**Hand-over after the visit: braking resistor for a small drive**

The customer builds 400 V frequency inverters for conveyors and packing machines. When a motor stops quickly, the drive trips on overvoltage. They need an aluminium-housed braking resistor to turn that energy into heat: 20,000 a year.

**Electrical, set by the drive**
- 75 ohm ±5 %, cold.
- At worst 780 V DC for 0.4 s per stop, one stop every 10 s. Allow 350 W mean.
- 2,000 V DC for one minute between terminals and body.
- The drive fuses the circuit and limits the duty.

**Mounting**
- It sits in a closed cabinet at up to 40 °C, on an earthed heat sink of 0.3 K/W, with thermal paste.
- The sink has two M4 threads 250 mm apart. The fitter reaches them only from above, with a 6 mm screwdriver. The body must be earthed through its fixing.
- Room: 290 x 40 x 30 mm, free leads not counted. At most 550 g.
- The body must stay below 200 °C, because cables run nearby.

**Connection**
- Both drive terminals lie beyond the same end of the resistor, up to 280 mm away. They are IEC 60999 clamps for 1 mm² and up.
- Fitters tug on wiring: each connection must hold 40 N.

**Environment and service**
- Dust and splashes: IP54.
- Nobody repairs these. A failed unit is replaced whole.

**Money and maker**
- Factory cost: 9 euros at most.
- The maker is a small power-resistor works. It can spend 30,000 euros on tooling for the whole product, and ten minutes of hand work on each unit.

**Design reasoning**

## What one stop demands

1. **Power.** At 780 V the resistor takes 780 / 75 = 10.4 A, or 8.1 kW. In 0.4 s that is 3.2 kJ. One stop in 10 s makes about 325 W, so the 350 W covers it. I rate the unit at 400 W, which is 2.3 A rms.
2. **Two heat problems.** The wire must swallow a burst before heat can leave it. The mean power must then cross the electrical insulation into the heat sink.

## Enough wire to take the burst

3. **Wire.** FeCrAl, 0.5 mm, in one layer on a 16 mm round core: 209 turns at 0.8 mm pitch, plus a steep half turn up to each end cap. That is 210 x π x 16.5 = 10.9 m, and 74.8 ohm. With the welded ends it weighs about 15 g. Even with no help from its surroundings, 3.2 kJ heats it by about 3,245 / (15.2 x 0.46) = 460 K.
   - *0.4 mm wire* for the same resistance weighs 0.8⁴ = 0.41 times as much and would gain about 1,100 K, which from a hot start is near melting.
   - *0.6 mm wire* needs about 300 turns, or 240 mm at this pitch. Only 232 mm lies between the outer faces of the seals.
4. **Core.** A steatite tube, 16 mm outside, 10 mm bore, 183 mm long. It insulates when hot and can be extruded cheaply.

## Two connections at one end

5. **Return path.** One end of the winding is at the wrong end of the body. A 1.1 mm nickel-chromium rod brings the current back through the core's bore, with 4.45 mm of filler round it. A rod outside the winding would have to lie in a corner of the housing, and I need the corners for centring, the other terminal and filling.
6. **Caps.** A drawn cup of 0.4 mm stainless 430 is pressed on each end of the core, 0.08 mm tight. This ferritic steel grows nearly as steatite does, so the grip lasts when hot. The lead-end cap has a 10 mm hole, which keeps the rod 4.45 mm away. The far cap has a 1.2 mm hole for the rod and three 3 mm holes that let filler into the core.
7. **Keeping the leads cool.** Pin and rod reach 13 mm past the lead-end cap before they meet the leads. Nickel-chromium conducts heat poorly. Both are cut from one stock wire and add only 0.25 ohm, for 75.1 ohm in all.

## Heat out, voltage in

8. **Filler.** Quartz cement with a phosphate binder, about 75 ml, fills the space round the element and inside the core. Dry quartz sand is cheaper, but it conducts far worse and lets hot turns shift. Repair isn't wanted, so a permanent fill costs the customer nothing.
9. **Mica.** Cement can have pores, so it isn't trusted alone. A 0.5 mm mica wrap lines the bore and laps along one side. The nearest live metal, the wire on the caps, is 11.5 − 8.86 = 2.6 mm from the housing when the element is centred. The wrap reaches 5 mm past the far cap and 7.2 mm past the splices.
10. **Centring.** A steatite bar at each end spans two opposite corners of the bore and sockets over the cap. The other two corners stay open. At the lead end one takes the terminal pin and the other a 5 mm filling lance.

## A body that is its own foot

11. **Housing.** Extruded 6063-T6, 260 x 36 x 27 mm, with a 24 x 23 mm bore and seven 4 mm fins a side. The flat base, 28 mm wide between the fins, meets the sink.
    - *A die casting* of this length needs draft in a deep bore, and its mould would eat the tooling budget. An extrusion die is cheap.
    - *Separate end feet* would add pieces and shorten the body, since screws 250 mm apart must then stand outside it.
12. **Walls.** 2 mm. Walls of 3 mm round the same bore would add 114 mm² x 260 mm x 2.7 g/cm³ = 80 g and bring the unit to 570 g.
13. **Screws.** They clamp the lower wall. Notches in the upper wall, with a 5.5 mm nose radius and a 14.8 mm mouth, let the driver through. The far hole is 4.5 mm round and is the fixed point. The lead end has a 4.5 x 7 mm slot, because at 200 °C the body grows 23e-6 x 250 x 180 = 1.0 mm. The slot gives 2 mm that way, and 0.5 mm the other way for drilling error.
14. **Earth.** The far screw never slides, so it carries the earth, through a toothed washer on a seat left bare of anodising.

## Closing the ends and holding the leads

15. **Seals.** Dense, water-repellent resistor cement: 6 mm at the far end, 12 mm round the leads. Both stop 14 mm inside the body, clear of notches and screw heads.
16. **Pull.** Each lead runs through about 19 mm of cement. 40 N over π x 2.7 x 19 mm is 0.25 MPa on the bond. The leads come out to one side and slant 10° away from the screw.

## Making it, at 20,000 a year

- Housing: extrude, saw, mill notches, drill and slot, deburr, anodise. Asks for even walls, tapered fins and round tips.
- Core: extrude, chamfer, fire, grind centreless. Asks for one section.
- Caps: draw from strip, then pierce. One cup shape serves both ends.
- End plates: dry-press and fire. One shape for both ends, with no undercut.
- Wire: coil from the spool onto the capped core.
- Pin and rod: straighten and cut.
- Liner: cut on a steel-rule die and fold warm.
- Filler and seals: pour or level in place, and bake by the rack to save hand work.
- Bought: 1 mm² nickel-plated copper leads with PTFE and glass insulation for 250 °C, nickel splices, brass ferrules 1.8 x 7 mm, a silicone-coated glass sleeve.

## Order of assembly

1. Weld the rod into the far cap.
2. Press both caps on the core, the rod passing through the bore.
3. Wind the wire. Weld its ends and the terminal pin to the caps.
4. Cement on the end plates. This comes before the splices, which are 2 mm across and can't pass the plate's 1.7 mm rod hole.
5. Crimp on splices and leads, fit the sleeve, measure the resistance.
6. Slide the folded liner on from the far end, then slide all into the housing, upright on a rubber bung with the leads up.
7. Pump in filler through the open corner under vibration. Let it set, lift it off the bung, and bake it dry with both ends open.
8. Level both seals and bake them together.
9. Crimp on the ferrules and test.

## Check against the brief

| Target | Verdict |
|---|---|
| 75 ohm ±5 % | Met at nominal sizes: 75.1 ohm; wire and core tolerances together must stay within 4.8 %, and each unit is measured |
| 780 V for 0.4 s, every 10 s | To be tested; 460 K rise at most, about 200 K expected in cement |
| 350 W mean, body below 200 °C at 40 °C ambient | To be tested; estimate 165 °C with paste |
| 2,000 V DC | To be tested; 2.6 mm of solid insulation with the element centred, about 1.7 mm at the limit of the end plates' play, 0.5 mm of it mica |
| 290 x 40 x 30 mm | Met: 260 x 36 x 27 mm; the sleeve adds 11 mm at the lead end |
| 550 g | Met: 490 g |
| M4 at 250 mm, 6 mm driver from above | Met: 4.5 mm hole and slot at 250 mm, under notches 11 mm wide |
| Earth through the fixing | To be tested |
| Leads reach 280 mm | Met: about 330 mm past the body |
| IEC 60999 clamps | Met: 1 mm² leads with 1.8 mm ferrules |
| 40 N pull | To be tested |
| IP54 | To be tested |
| 9 euros, tooling, ten minutes | Not costed; served by the extruded body, shared end plate and cup, one wire for pin and rod, and rack baking; part prices, tool quotes and a timed trial build are needed before release |

Weak spots that stay open:
- **The joint to the sink matters.** With a dry joint the body comes close to 200 °C at 350 W, so the fitting instructions must call for the paste. At 400 W with a dry joint the lead insulation would reach about 225 °C of its 250 °C. In free air the unit is good for only about 150 W.
- **There is no cut-out inside.** If the drive's chopper sticks on, the resistor draws over 10 A at first, then 400 x √2 / 75 = 7.5 A from the mains, until the drive's fuse or trip acts. That is 4.3 kW in a 400 W unit, a fire risk, and a fuse that passes the 10.4 A bursts may be slow to break it, so before release tests must show that the drive's fuse or trip acts before the unit becomes dangerous. I still have to get the fuse and trip curves from the customer; if they are too slow, the body needs a thermal cut-out that switches off the drive's mains.
- **The return rod outgrows the cement** by about 0.08 % when hot, an estimated 160 MPa in the rod. Heat cycling must show that the bond survives.

design.py (build123d, millimetres) builds the pieces and their assembly, and ends with product, the parts list, where each made piece names the folder of its shop programs. Its other words: joins: how the copies of a body hold; after: joints that move first; order: each copy with the way it comes from, and how far; stands: false if it is held, hung or bolted down; mounted: what a wall, door or bench holds; along: threaded on before the wire is fixed; part_of: the larger machine; in_place: wound, tied or threaded where it sits; yearly: how many are made in a year; spec: the ratings, loads, sizes and flows of such a product; tools: tool points with their payload; harnesses: wires and cables with their ends, holds and runs, cut to length.

FILE: design.py
"""Aluminium-housed braking resistor, 400 W, 75 ohm."""
from math import ceil, cos, pi, radians, sin, sqrt

from build123d import *


# Housing
LENGTH, WIDTH, HEIGHT = 260, 36, 27
WALL, BORE_R = 2, 1
FINS, FIN_PITCH, FIN_HEIGHT = 7, 4.2, 4
FIN_ROOT, FIN_TIP = 1.8, 1.2
TIP_R, ROOT_R = 0.6, 1
NOTCH_R, NOTCH_FLARE = 5.5, 18  # lets the screwdriver through the upper wall
HOLE_D, HOLE_PITCH = 4.5, 250  # ISO 273, for M4 screws (ISO 7045); the far hole is the fixed point
SLOT_OUT, SLOT_IN = 0.5, 2  # the lead end's hole is a slot, for drilling error and hot growth
TUBE_W = WIDTH - 2 * FIN_HEIGHT
BORE_W, BORE_H = TUBE_W - 2 * WALL, HEIGHT - 2 * WALL
SLOT_X, SLOT_RUN = (SLOT_IN - SLOT_OUT - HOLE_PITCH) / 2, SLOT_IN + SLOT_OUT

# Winding and core
WATTS, VOLTS = 400, 800
RESISTIVITY = 1.35e-3  # FeCrAl, ohm mm
WIRE_D, WIRE_PITCH, TURNS = 0.5, 0.8, 209
END_PITCH = 4  # one steep turn at each end: half of it climbs to the cap, half is welded on it
CORE_D, CORE_BORE, CORE_L, CORE_CHAMFER = 16, 10, 183, 0.7
COIL_D, WOUND_L = CORE_D + WIRE_D, TURNS * WIRE_PITCH
OHMS = RESISTIVITY * (TURNS + 1) * pi * COIL_D / (pi * WIRE_D**2 / 4)  # 74.8
AMPS = round(sqrt(WATTS / OHMS), 1)

# Caps, pins and splices
CAP_T, CAP_L, CAP_R = 0.4, 6, 0.8
CAP_GRIP = 0.08  # interference: each cap is pressed on until its floor meets the core
FEEDS, FEED_D, FEED_R = 3, 3, 3  # holes in the return cap, through which the filler rises into the core
PIN_D, PIN_OUT, PIN_LAP, ROD_TAIL = 1.1, 13, 3.5, 1
WELD_SINK = 0.04  # the pin's set-down on the lead cap's wall
PIN_ANGLE = 45  # the pin lies in a corner of the bore, clear of the end plate
SPLICE_D, SPLICE_BORE, SPLICE_L, SPLICE_STOP = 2, 1.4, 9, 1
CRIMP_D = 1.75  # squeezes the pin by 15% of its section and the strands by 20%
CRIMP_BORE, CRIMP_L = sqrt(CRIMP_D**2 - SPLICE_D**2 + SPLICE_BORE**2), (SPLICE_L - SPLICE_STOP) / 2
CAP_D, ELEMENT_L = CORE_D - CAP_GRIP + 2 * CAP_T, CORE_L + 2 * CAP_T
LEAD_CAP_HOLES = [(CORE_BORE, Vector())]
RETURN_CAP_HOLES = [(PIN_D + 0.1, Vector()), *[(FEED_D, at.position) for at in PolarLocations(FEED_R, FEEDS)]]
PIN_L, ROD_L = PIN_LAP + PIN_OUT, ROD_TAIL + ELEMENT_L + PIN_OUT
CLIMB = (CAP_D - CORE_D) / 2
WIRE_START = Vector(COIL_D / 2 + CLIMB, 0, -WOUND_L / 2 - END_PITCH)

# Liner, end plates and seals
LINER_T, LINER_L, LINER_R = 0.5, 214, 2
LINER_PLAY, LAP_GAP = 0.1, 0.05  # the lap slips as the wet filler presses the wrap out to the bore
PLATE_W, PLATE_FLOOR, PLATE_PLAY, PLATE_CHAMFER = 5, 5, 1.2, 1
SOCKET_DEPTH, SOCKET_PLAY = 3, 0.6
WELL_DEPTH = 2  # opens the core's bore to both sides of the plate, and lengthens the creepage from cap to rod
SETBACK, FAR_SEAL_L = 14, 6
LINER_W, LINER_H = BORE_W - LINER_PLAY, BORE_H - LINER_PLAY
LAP_T = LINER_T + LAP_GAP
ROOM_W, ROOM_H = LINER_W - 2 * LINER_T - LAP_T, LINER_H - 2 * LINER_T
PLATE_T = PLATE_FLOOR + SOCKET_DEPTH
PLATE_TIP = Vector(1, -1) * (ROOM_H - PLATE_PLAY - PLATE_W) / 2

# Leads: TGGT heater wire for 250 C, of nickel-plated copper under PTFE tape and varnished glass braid
LEAD = "1 mm2 brown TGGT glass braid 1000 V"
LEAD_D, LEAD_STRAIGHT = 2.7, 3  # the room that a lead takes, and its straight run from the splice
PIN_LEAD_L, ROD_LEAD_L, OPEN_L, SLEEVE_L, FREE_L = 17.3, 18.6, 9, 17.6, 320
CUFF_L = 2  # the pale glass braid that stands out of the black sleeve
EXIT_Y, EXIT_PITCH = 6, 5  # the leads leave the seal one above the other
EXIT_YAW, FORK_L = 10, 8  # and slant into their sleeve, which passes clear of the fixing screw's head
FERRULE_D, FERRULE_BORE, FERRULE_L = 1.8, 1.4, 7  # for the drive's clamps, IEC 60999
DENTS, DENT_PITCH, DENT_R, DENT_DEPTH = 2, 2.3, 0.5, 0.1

LEAD_Z, AXIS_Z = LEAD_D / 2, LEAD_D + HEIGHT / 2
FAR_SEAL_X = LENGTH - SETBACK - FAR_SEAL_L
RETURN_CAP_X = FAR_SEAL_X - PLATE_FLOOR
LEAD_CAP_X = RETURN_CAP_X - ELEMENT_L
CORE_X = LEAD_CAP_X + ELEMENT_L / 2
LEAD_PLATE_X = LEAD_CAP_X - PLATE_FLOOR
PIN_X = LEAD_CAP_X - PIN_OUT
SPLICE_X = PIN_X + CRIMP_L - SPLICE_L
LINER_X = FAR_SEAL_X - LINER_L
TO_LEADS, TO_FAR = (-1, 0, 0), (1, 0, 0)
PIN_OFFSET = Vector(0, (CAP_D + PIN_D) / 2 - WELD_SINK, 0).rotate(Axis.X, PIN_ANGLE)
ROD_END = Vector(SPLICE_X, 0, AXIS_Z)
PIN_END = ROD_END + PIN_OFFSET
PIN_EXIT = Vector(SETBACK, EXIT_Y, PIN_END.Z)
ROD_EXIT = PIN_EXIT - (0, 0, EXIT_PITCH)
EXIT_WAY = Vector(TO_LEADS).rotate(Axis.Z, -EXIT_YAW)
FORK = (PIN_EXIT + ROD_EXIT) / 2 + EXIT_WAY * FORK_L
MOUTH, MOUTH_WAY = Vector(-11, 13, 25), Vector(-4, 3, 1).normalized()  # the sleeve's free end
PLUS_WAY = [MOUTH, (-15.5, 33, 26.5), (-7, 49, 23.5), (8, 55, 17.5), (60, 62, 3.5), (110, 57, LEAD_Z),
            (150, 33, LEAD_Z), (215, -11, LEAD_Z), (243.5, -21, LEAD_Z)]
BRAKE_WAY = [MOUTH, (-17.5, 36, 27.5), (-8, 52.5, 25), (8.5, 56, 20), (60, 42, 7), (110, 22, LEAD_Z),
             (140, 8, LEAD_Z), (202, -20.5, LEAD_Z), (248, -30.5, LEAD_Z)]


def housing_section():
    with BuildSketch() as section:
        Rectangle(TUBE_W, HEIGHT)
        with GridLocations(0, FIN_PITCH, 1, FINS):
            Polygon((TUBE_W / 2, -FIN_ROOT / 2), (WIDTH / 2, -FIN_TIP / 2),
                    (WIDTH / 2, FIN_TIP / 2), (TUBE_W / 2, FIN_ROOT / 2), align=None)
        roots = section.vertices().group_by(Axis.X)[-2]
        fillet(roots.sort_by(Axis.Y)[1:-1], ROOT_R)
        fillet(section.vertices().group_by(Axis.X)[-1], TIP_R)
        mirror(about=Plane.YZ)
        RectangleRounded(BORE_W, BORE_H, BORE_R, mode=Mode.SUBTRACT)
    return section.sketch


def notch_flank(past_end=0):
    """Where a notch's flank leaves the round nose, and where it runs out, from the housing's middle."""
    flare = radians(NOTCH_FLARE)
    x, y = HOLE_PITCH / 2 - NOTCH_R * sin(flare), NOTCH_R * cos(flare)
    run = (LENGTH / 2 + past_end - x) / cos(flare)
    return (x, y), (x + run * cos(flare), y + run * sin(flare))


def make_housing():
    (x0, y0), (x1, y1) = notch_flank()
    with BuildPart() as housing:
        extrude(Plane.YZ * housing_section(), amount=LENGTH / 2, both=True)
        with BuildSketch(Plane.XY.offset(HEIGHT / 2)):
            with BuildLine():
                Polyline((x0, -y0), (x1, -y1), (x1, y1), (x0, y0))
                RadiusArc((x0, -y0), (x0, y0), NOTCH_R)
            make_face()
            mirror(about=Plane.YZ)
        extrude(amount=WALL, dir=(0, 0, -1), mode=Mode.SUBTRACT)
        with Locations((HOLE_PITCH / 2, 0)):
            Hole(HOLE_D / 2)
        with BuildSketch(Plane.XY.offset(-HEIGHT / 2)), Locations((SLOT_X, 0)):
            SlotCenterToCenter(SLOT_RUN, HOLE_D)
        extrude(amount=WALL, mode=Mode.SUBTRACT)
    return housing.part


def make_core():
    with BuildPart() as core:
        Cylinder(CORE_D / 2, CORE_L)
        chamfer(core.edges().filter_by(GeomType.CIRCLE), CORE_CHAMFER)
        Hole(CORE_BORE / 2)
    return core.part


def coils():
    """The winding from cap to cap: turns, radius and pitch of each stretch."""
    end = [(0.5, COIL_D / 2 + CLIMB, END_PITCH), (0.5, COIL_D / 2 + CLIMB / 2, END_PITCH)]
    return [*end, (TURNS, COIL_D / 2, WIRE_PITCH), *reversed(end)]


def make_winding():
    path, start = [], WIRE_START
    for turns, radius, pitch in coils():
        turn = Helix(pitch, min(turns, 1) * pitch, radius, center=(-radius, 0, 0))
        for _ in range(ceil(turns)):
            path.append(Pos(start) * Rot(Z=0 if start.X > 0 else 180) * turn)
            start = path[-1] @ 1
    with BuildPart() as winding:
        with BuildSketch(Plane(WIRE_START, z_dir=path[0] % 0)):
            Circle(WIRE_D / 2)
        sweep(path=path, is_frenet=True, clean=False)
    return winding.part


def cap(holes):
    with BuildPart() as cup:
        with BuildSketch():
            Circle(CAP_D / 2)
        extrude(amount=CAP_L)
        fillet(cup.edges().sort_by(Axis.Z)[0], CAP_R + CAP_T)
        offset(amount=-CAP_T, openings=cup.faces().sort_by(Axis.Z)[-1])
        for diameter, at in holes:
            with Locations(at):
                Hole(diameter / 2)
    return cup.part


def make_lead_cap():
    return cap(LEAD_CAP_HOLES)


def make_return_cap():
    return cap(RETURN_CAP_HOLES)


def straight_wire(length):
    with BuildPart() as wire:
        with BuildSketch():
            Circle(PIN_D / 2)
        extrude(amount=length)
    return wire.part


def make_terminal_pin():
    return straight_wire(PIN_L)


def make_return_rod():
    return straight_wire(ROD_L)


def make_splice():
    with BuildPart() as splice:  # the hexagonal crimps are drawn round and the wire stop solid
        with Locations((0, 0, SPLICE_L / 2)):
            Cylinder(CRIMP_D / 2, SPLICE_L)
            Hole(CRIMP_BORE / 2)
            Cylinder(SPLICE_D / 2, SPLICE_STOP)
    return splice.part


def make_end_plate():
    """Spans two corners of the bore and centres a cap; the other two corners stay open for the filler."""
    with BuildPart() as plate:
        with BuildSketch():
            SlotCenterPoint((0, 0), PLATE_TIP, PLATE_W)
        extrude(amount=PLATE_T)
        chamfer(plate.edges().group_by(Axis.Z)[0], PLATE_CHAMFER)
        with Locations((0, 0, PLATE_T)):
            CounterBoreHole(CORE_BORE / 2, (CAP_D + SOCKET_PLAY) / 2, SOCKET_DEPTH, SOCKET_DEPTH + WELL_DEPTH)
        Hole((PIN_D + SOCKET_PLAY) / 2)
    return plate.part


def make_liner():
    """A wrap of five sides, of which the first and the last lap."""
    x, y = (LINER_W - LINER_T) / 2, (LINER_H - LINER_T) / 2
    edge = LINER_H / 2 - LINER_R
    with BuildPart() as liner:
        with BuildSketch():
            with BuildLine():
                FilletPolyline((-x, edge), (-x, -y), (x, -y), (x, y), (LAP_T - x, y), (LAP_T - x, -edge), radius=LINER_R - LINER_T / 2)
            trace(line_width=LINER_T)
        extrude(amount=LINER_L)
    return liner.part


def bedded_way(splice, out):
    """A lead's way from its splice to the seal's face."""
    bend = splice - (LEAD_STRAIGHT, 0, 0)
    return Wire([Line(splice, bend), Spline(bend, out, tangents=[TO_LEADS, EXIT_WAY]), Line(out, out + EXIT_WAY)])


def bedded_leads():
    """The room that both leads take in the cement."""
    with BuildPart() as room:
        for splice, out in ((PIN_END, PIN_EXIT), (ROD_END, ROD_EXIT)):
            with BuildSketch(Plane(splice, z_dir=TO_LEADS)):
                Circle(LEAD_D / 2)
            sweep(path=bedded_way(splice, out))
    return room.part


def plate_room():
    """The room that an end plate takes in the filler."""
    with BuildPart() as room:  # the films of cement in its fine gaps are left undrawn
        with BuildSketch():
            SlotCenterPoint((0, 0), PLATE_TIP, PLATE_W)
            with Locations(PLATE_TIP, -PLATE_TIP):
                Rectangle(PLATE_W + 2 * PLATE_PLAY, PLATE_W + 2 * PLATE_PLAY)
        extrude(amount=PLATE_T)
        with Locations((0, 0, PLATE_T)):
            Hole(CORE_BORE / 2, SOCKET_DEPTH + WELL_DEPTH)
    return room.part


def make_filler():
    """Locks every turn to the core, beds the return rod and the splices, and carries the heat to the wall."""
    plate, splice = plate_room(), make_splice()
    bedded = [
        on_axis(LEAD_PLATE_X) * plate, on_axis(FAR_SEAL_X, -1) * plate, on_axis(RETURN_CAP_X, -1) * make_return_cap(),
        on_axis(PIN_X, 1, PIN_OFFSET) * make_terminal_pin(), on_axis(PIN_X) * make_return_rod(),
        on_axis(SPLICE_X, 1, PIN_OFFSET) * splice, on_axis(SPLICE_X) * splice, bedded_leads()]
    with BuildPart() as filler:
        with BuildSketch(Plane.XY.offset(LINER_X - CORE_X)), Locations((LAP_T / 2, 0)):
            RectangleRounded(ROOM_W, ROOM_H, LINER_R - LINER_T)
        extrude(amount=LINER_L)
        with BuildSketch(Plane.XZ):  # the wound core; the cement between the turns is left undrawn
            Rectangle(CAP_D, ELEMENT_L)
            Rectangle(COIL_D + WIRE_D, WOUND_L)
            with GridLocations(0, WOUND_L + END_PITCH, 1, 2):
                Rectangle(CAP_D + 2 * WIRE_D, END_PITCH + WIRE_D)
            split(bisect_by=Plane.YZ.offset(CORE_BORE / 2))
        revolve(mode=Mode.SUBTRACT)
        for part in bedded:
            add(on_axis(CORE_X).inverse() * part, mode=Mode.SUBTRACT)
    return filler.solids().sort_by(SortBy.VOLUME)[-1]  # without the strands' room in the splices


def make_far_seal():
    with BuildPart() as seal:
        with BuildSketch():
            RectangleRounded(BORE_W, BORE_H, BORE_R)
        extrude(amount=FAR_SEAL_L)
    return seal.part


def make_lead_seal():
    """Closes round each lead, and keys into its braid."""
    leads = on_axis(SETBACK).inverse() * bedded_leads()
    with BuildPart() as seal:
        with BuildSketch():
            RectangleRounded(BORE_W, BORE_H, BORE_R)
        extrude(amount=LINER_X - SETBACK)
        add(leads, mode=Mode.SUBTRACT)
    return seal.part


def make_ferrule():
    with BuildPart() as ferrule:
        with BuildSketch():
            Polygon((0, FERRULE_BORE / 2), (FERRULE_L, FERRULE_BORE / 2),
                    (FERRULE_L, FERRULE_D / 2), (0, FERRULE_D / 2), align=None)
            with Locations((FERRULE_L / 2, FERRULE_D / 2 + DENT_R - DENT_DEPTH)), GridLocations(DENT_PITCH, 0, DENTS, 1):
                Circle(DENT_R, mode=Mode.SUBTRACT)
        revolve(axis=Axis.X)
    return ferrule.part


def on_axis(x, way=1, aside=(0, 0, 0)):
    """A place in the bore: the piece's z points along +x or -x, its y upward."""
    return Plane(Vector(x, 0, AXIS_Z) + aside, x_dir=(0, way, 0), z_dir=(way, 0, 0)).location


def faired(curve, count=40):
    """Points on a fair curve between a lead's two ends."""
    return [curve @ (n / count) for n in range(1, count)]


if __name__ == "__main__":
    end_plate, splice, ferrule = make_end_plate(), make_splice(), make_ferrule()
    assembly = Compound(children=[
        Location((LENGTH / 2, 0, AXIS_Z)) * make_housing(),  # Housing-1
        on_axis(FAR_SEAL_X) * make_far_seal(),  # Far seal-1
        on_axis(LINER_X) * make_liner(),  # Mica liner-1
        on_axis(CORE_X) * make_core(),  # Core-1
        on_axis(CORE_X) * make_winding(),  # Resistance wire-1
        on_axis(LEAD_CAP_X) * make_lead_cap(),  # Lead cap-1
        on_axis(RETURN_CAP_X, -1) * make_return_cap(),  # Return cap-1
        on_axis(PIN_X, 1, PIN_OFFSET) * make_terminal_pin(),  # Terminal pin-1
        on_axis(PIN_X) * make_return_rod(),  # Return rod-1
        on_axis(LEAD_PLATE_X) * end_plate,  # End plate-1
        on_axis(FAR_SEAL_X, -1) * end_plate,  # End plate-2
        on_axis(SPLICE_X, 1, PIN_OFFSET) * splice,  # Splice-1
        on_axis(SPLICE_X) * splice,  # Splice-2
        on_axis(CORE_X) * make_filler(),  # Filler-1
        on_axis(SETBACK) * make_lead_seal(),  # Lead seal-1
        *[Location(way[-1]) * ferrule for way in (PLUS_WAY, BRAKE_WAY)],  # Ferrule
    ])

product = {
    "name": "Aluminium-housed braking resistor 400 W 75 ohm",
    "yearly": 20000,
    "pieces": {
        "Housing": {"folder": "housing", "material": "aluminium 6063-T6", "finish": "anodised aluminium"},
        # both seals are a dense, water-repellent resistor cement for 350 C
        "Far seal": {"folder": "far_seal", "material": "cement", "finish": "#d9d7d0 ceramic"},
        "Lead seal": {"folder": "lead_seal", "material": "cement", "finish": "#d9d7d0 ceramic"},
        # fine quartz with a phosphate binder: sets without air, bears 1000 C, 1 W/mK, grows like the wire
        "Filler": {"folder": "filler", "material": "cement", "finish": "#f0ece2 ceramic"},
        "Mica liner": {"folder": "liner", "material": "mica sheet", "finish": "#b9a785 mica"},
        "Core": {"folder": "core", "material": "ceramic steatite", "finish": "#e9e2d0 ceramic"},
        "Resistance wire": {"folder": "winding", "material": "kanthal FeCrAl", "finish": "steel"},
        # ferritic caps grow nearly as the core does, and keep their grip when hot
        "Lead cap": {"folder": "lead_cap", "material": "stainless steel 430", "finish": "stainless steel"},
        "Return cap": {"folder": "return_cap", "material": "stainless steel 430", "finish": "stainless steel"},
        "Terminal pin": {"folder": "terminal_pin", "material": "nichrome", "finish": "stainless steel"},
        "Return rod": {"folder": "return_rod", "material": "nichrome", "finish": "stainless steel"},
        "End plate": {"folder": "end_plate", "material": "ceramic steatite", "finish": "#e9e2d0 ceramic"},
        "Splice": {"bought": "nickel butt splice 1 mm2, 2 x 9, with wire stop", "material": "nickel", "finish": "nickel", "grams": 0.13},
        "Ferrule": {"bought": "brass wire-end ferrule 1 mm2 x 7", "material": "brass", "finish": "brass", "grams": 0.06},
    },
    "joins": [
        ["Lead cap-1", "Core-1", "press"],
        ["Return cap-1", "Core-1", "press"],
        ["Terminal pin-1", "Lead cap-1", "weld"],  # laser weld along the lap
        ["Return rod-1", "Return cap-1", "weld"],  # laser weld; the tail is drawn before it is melted down
        ["Resistance wire-1", "Lead cap-1", "weld"],  # resistance welds
        ["Resistance wire-1", "Return cap-1", "weld"],
        ["Splice-1", "Terminal pin-1", "crimp"],
        ["Splice-2", "Return rod-1", "crimp"],
        ["End plate-1", "Lead cap-1", "glue"],  # a dab of quick refractory cement in each socket
        ["End plate-2", "Return cap-1", "glue"],
        # filler and seals set in place, and bond to what they wet
        *[["Filler-1", copy, "glue"] for copy in ("Mica liner-1", "Core-1", "Resistance wire-1", "Return rod-1", "Splice-1", "Splice-2")],
        *[[seal, copy, "glue"] for seal in ("Far seal-1", "Lead seal-1") for copy in ("Housing-1", "Filler-1", "Mica liner-1")],
    ],
    "harnesses": [{
        "name": "Leads", "after": "Splice-1",
        "ends": {
            # the strands are hot-crimped inside the splices
            "pin": {"on": "Splice-1", "by": "weld", "at": PIN_END, "out": TO_LEADS},
            "rod": {"on": "Splice-2", "by": "weld", "at": ROD_END, "out": TO_LEADS},
            "plus": {"drawn": "Ferrule-1", "by": "open", "at": PLUS_WAY[-1], "out": TO_LEADS},
            "brake": {"drawn": "Ferrule-2", "by": "open", "at": BRAKE_WAY[-1], "out": TO_LEADS},
        },
        "holds": {
            "upper": {"by": "Lead seal-1", "at": PIN_EXIT - EXIT_WAY, "along": EXIT_WAY},
            "lower": {"by": "Lead seal-1", "at": ROD_EXIT - EXIT_WAY, "along": EXIT_WAY},
            "fork": {"at": FORK, "along": EXIT_WAY},
            "cuff": {"at": MOUTH - MOUTH_WAY * CUFF_L, "along": MOUTH_WAY},
            "mouth": {"at": MOUTH, "along": MOUTH_WAY},
        },
        "runs": [
            ["pin", PIN_LEAD_L, *faired(bedded_way(PIN_END, PIN_EXIT), 6), "upper", OPEN_L, "fork"],
            ["rod", ROD_LEAD_L, *faired(bedded_way(ROD_END, ROD_EXIT), 6), "lower", OPEN_L, "fork"],
            # silicone-coated glass, stretched on against chafing; the pale braid runs on inside it
            {"via": ["fork", SLEEVE_L, "cuff"], "cover": "sleeve"},
            {"via": ["cuff", CUFF_L, "mouth"], "cover": "white braid"},
            {"via": ["mouth", FREE_L, *faired(Spline(PLUS_WAY)), "plus"], "dressed": True},
            {"via": ["mouth", FREE_L, *faired(Spline(BRAKE_WAY)), "brake"], "dressed": True},
        ],
        "wires": [["DC+", "pin.1", "plus.1", LEAD, AMPS], ["BRAKE", "rod.1", "brake.1", LEAD, AMPS]],
    }],
    "order": [
        {"group": "return terminal", "steps": [
            {"put": ["Return cap-1"]},
            {"put": ["Return rod-1"], "from": TO_LEADS, "travel": 2 * CAP_L},
        ]},
        {"group": "element", "steps": [
            {"put": ["Core-1"]},
            {"put": ["Lead cap-1"], "from": TO_LEADS, "travel": 2 * CAP_L},
            {"put": ["@return terminal"], "from": TO_FAR, "travel": LENGTH},
            {"put": ["Resistance wire-1"], "in_place": "wound"},
            {"put": ["Terminal pin-1"], "from": PIN_OFFSET.normalized(), "travel": CAP_L},
            {"put": ["End plate-1"], "from": TO_LEADS, "travel": 2 * PIN_OUT},
            {"put": ["End plate-2"], "from": TO_FAR, "travel": CAP_L},
            {"put": ["Splice-1", "Splice-2"], "from": TO_LEADS, "travel": SPLICE_L},
            {"put": ["Mica liner-1"], "from": TO_FAR, "travel": LENGTH},
        ]},
        {"put": ["Housing-1"]},
        {"put": ["@element"], "from": TO_LEADS, "travel": LENGTH},  # down onto the filling rack's rubber bung
        {"put": ["Filler-1"], "in_place": "poured"},  # then baked dry with both ends open
        {"put": ["Lead seal-1"], "in_place": "poured"},
        {"put": ["Far seal-1"], "in_place": "poured"},
        {"put": ["Ferrule-1", "Ferrule-2"], "from": TO_FAR, "travel": 3 * FERRULE_L},
    ],
    "stands": False,
    # The far screw never slides: it earths the housing by a toothed washer on a bare seat, and takes the earth wire's lug.
    # The screw in the slot has a plain and a spring washer, under which the housing grows.
    "mounted": ["Housing-1"],
    "part_of": "frequency inverter drive",  # which must fuse it and limit its duty: there is no cut-out inside
    "spec": {
        "size": [LENGTH, None, None], "grams": 490,
        "volts": VOLTS, "amps": AMPS, "watts": WATTS, "watts_lost": WATTS, "ohms": round(OHMS),
        "ka": round(VOLTS / OHMS / 1000, 3),  # with the drive's chopper stuck on
        "cooling": "natural air and a heat sink of 0.3 K/W, with paste", "ip": 54,
        # At rated power the wire stands 220 K above the housing's 180 C, and the leads' ends 5 K.
        # These are the most, with a dry joint to the sink (220 C) and a filler of only 0.6 W/mK.
        "hot": {"Resistance wire-1": 560, "Return rod-1": 560, "Terminal pin-1": 320},
        "mates": [["Housing-1", f"holes {HOLE_PITCH}"], ["Ferrule-1", "IEC 60999 clamp"], ["Ferrule-2", "IEC 60999 clamp"]],
        "swap": {"pull": [0, 0, 1], "grip": "Housing-1", "release": "two M4 screws", "live": False, "tools": True},
    },
}
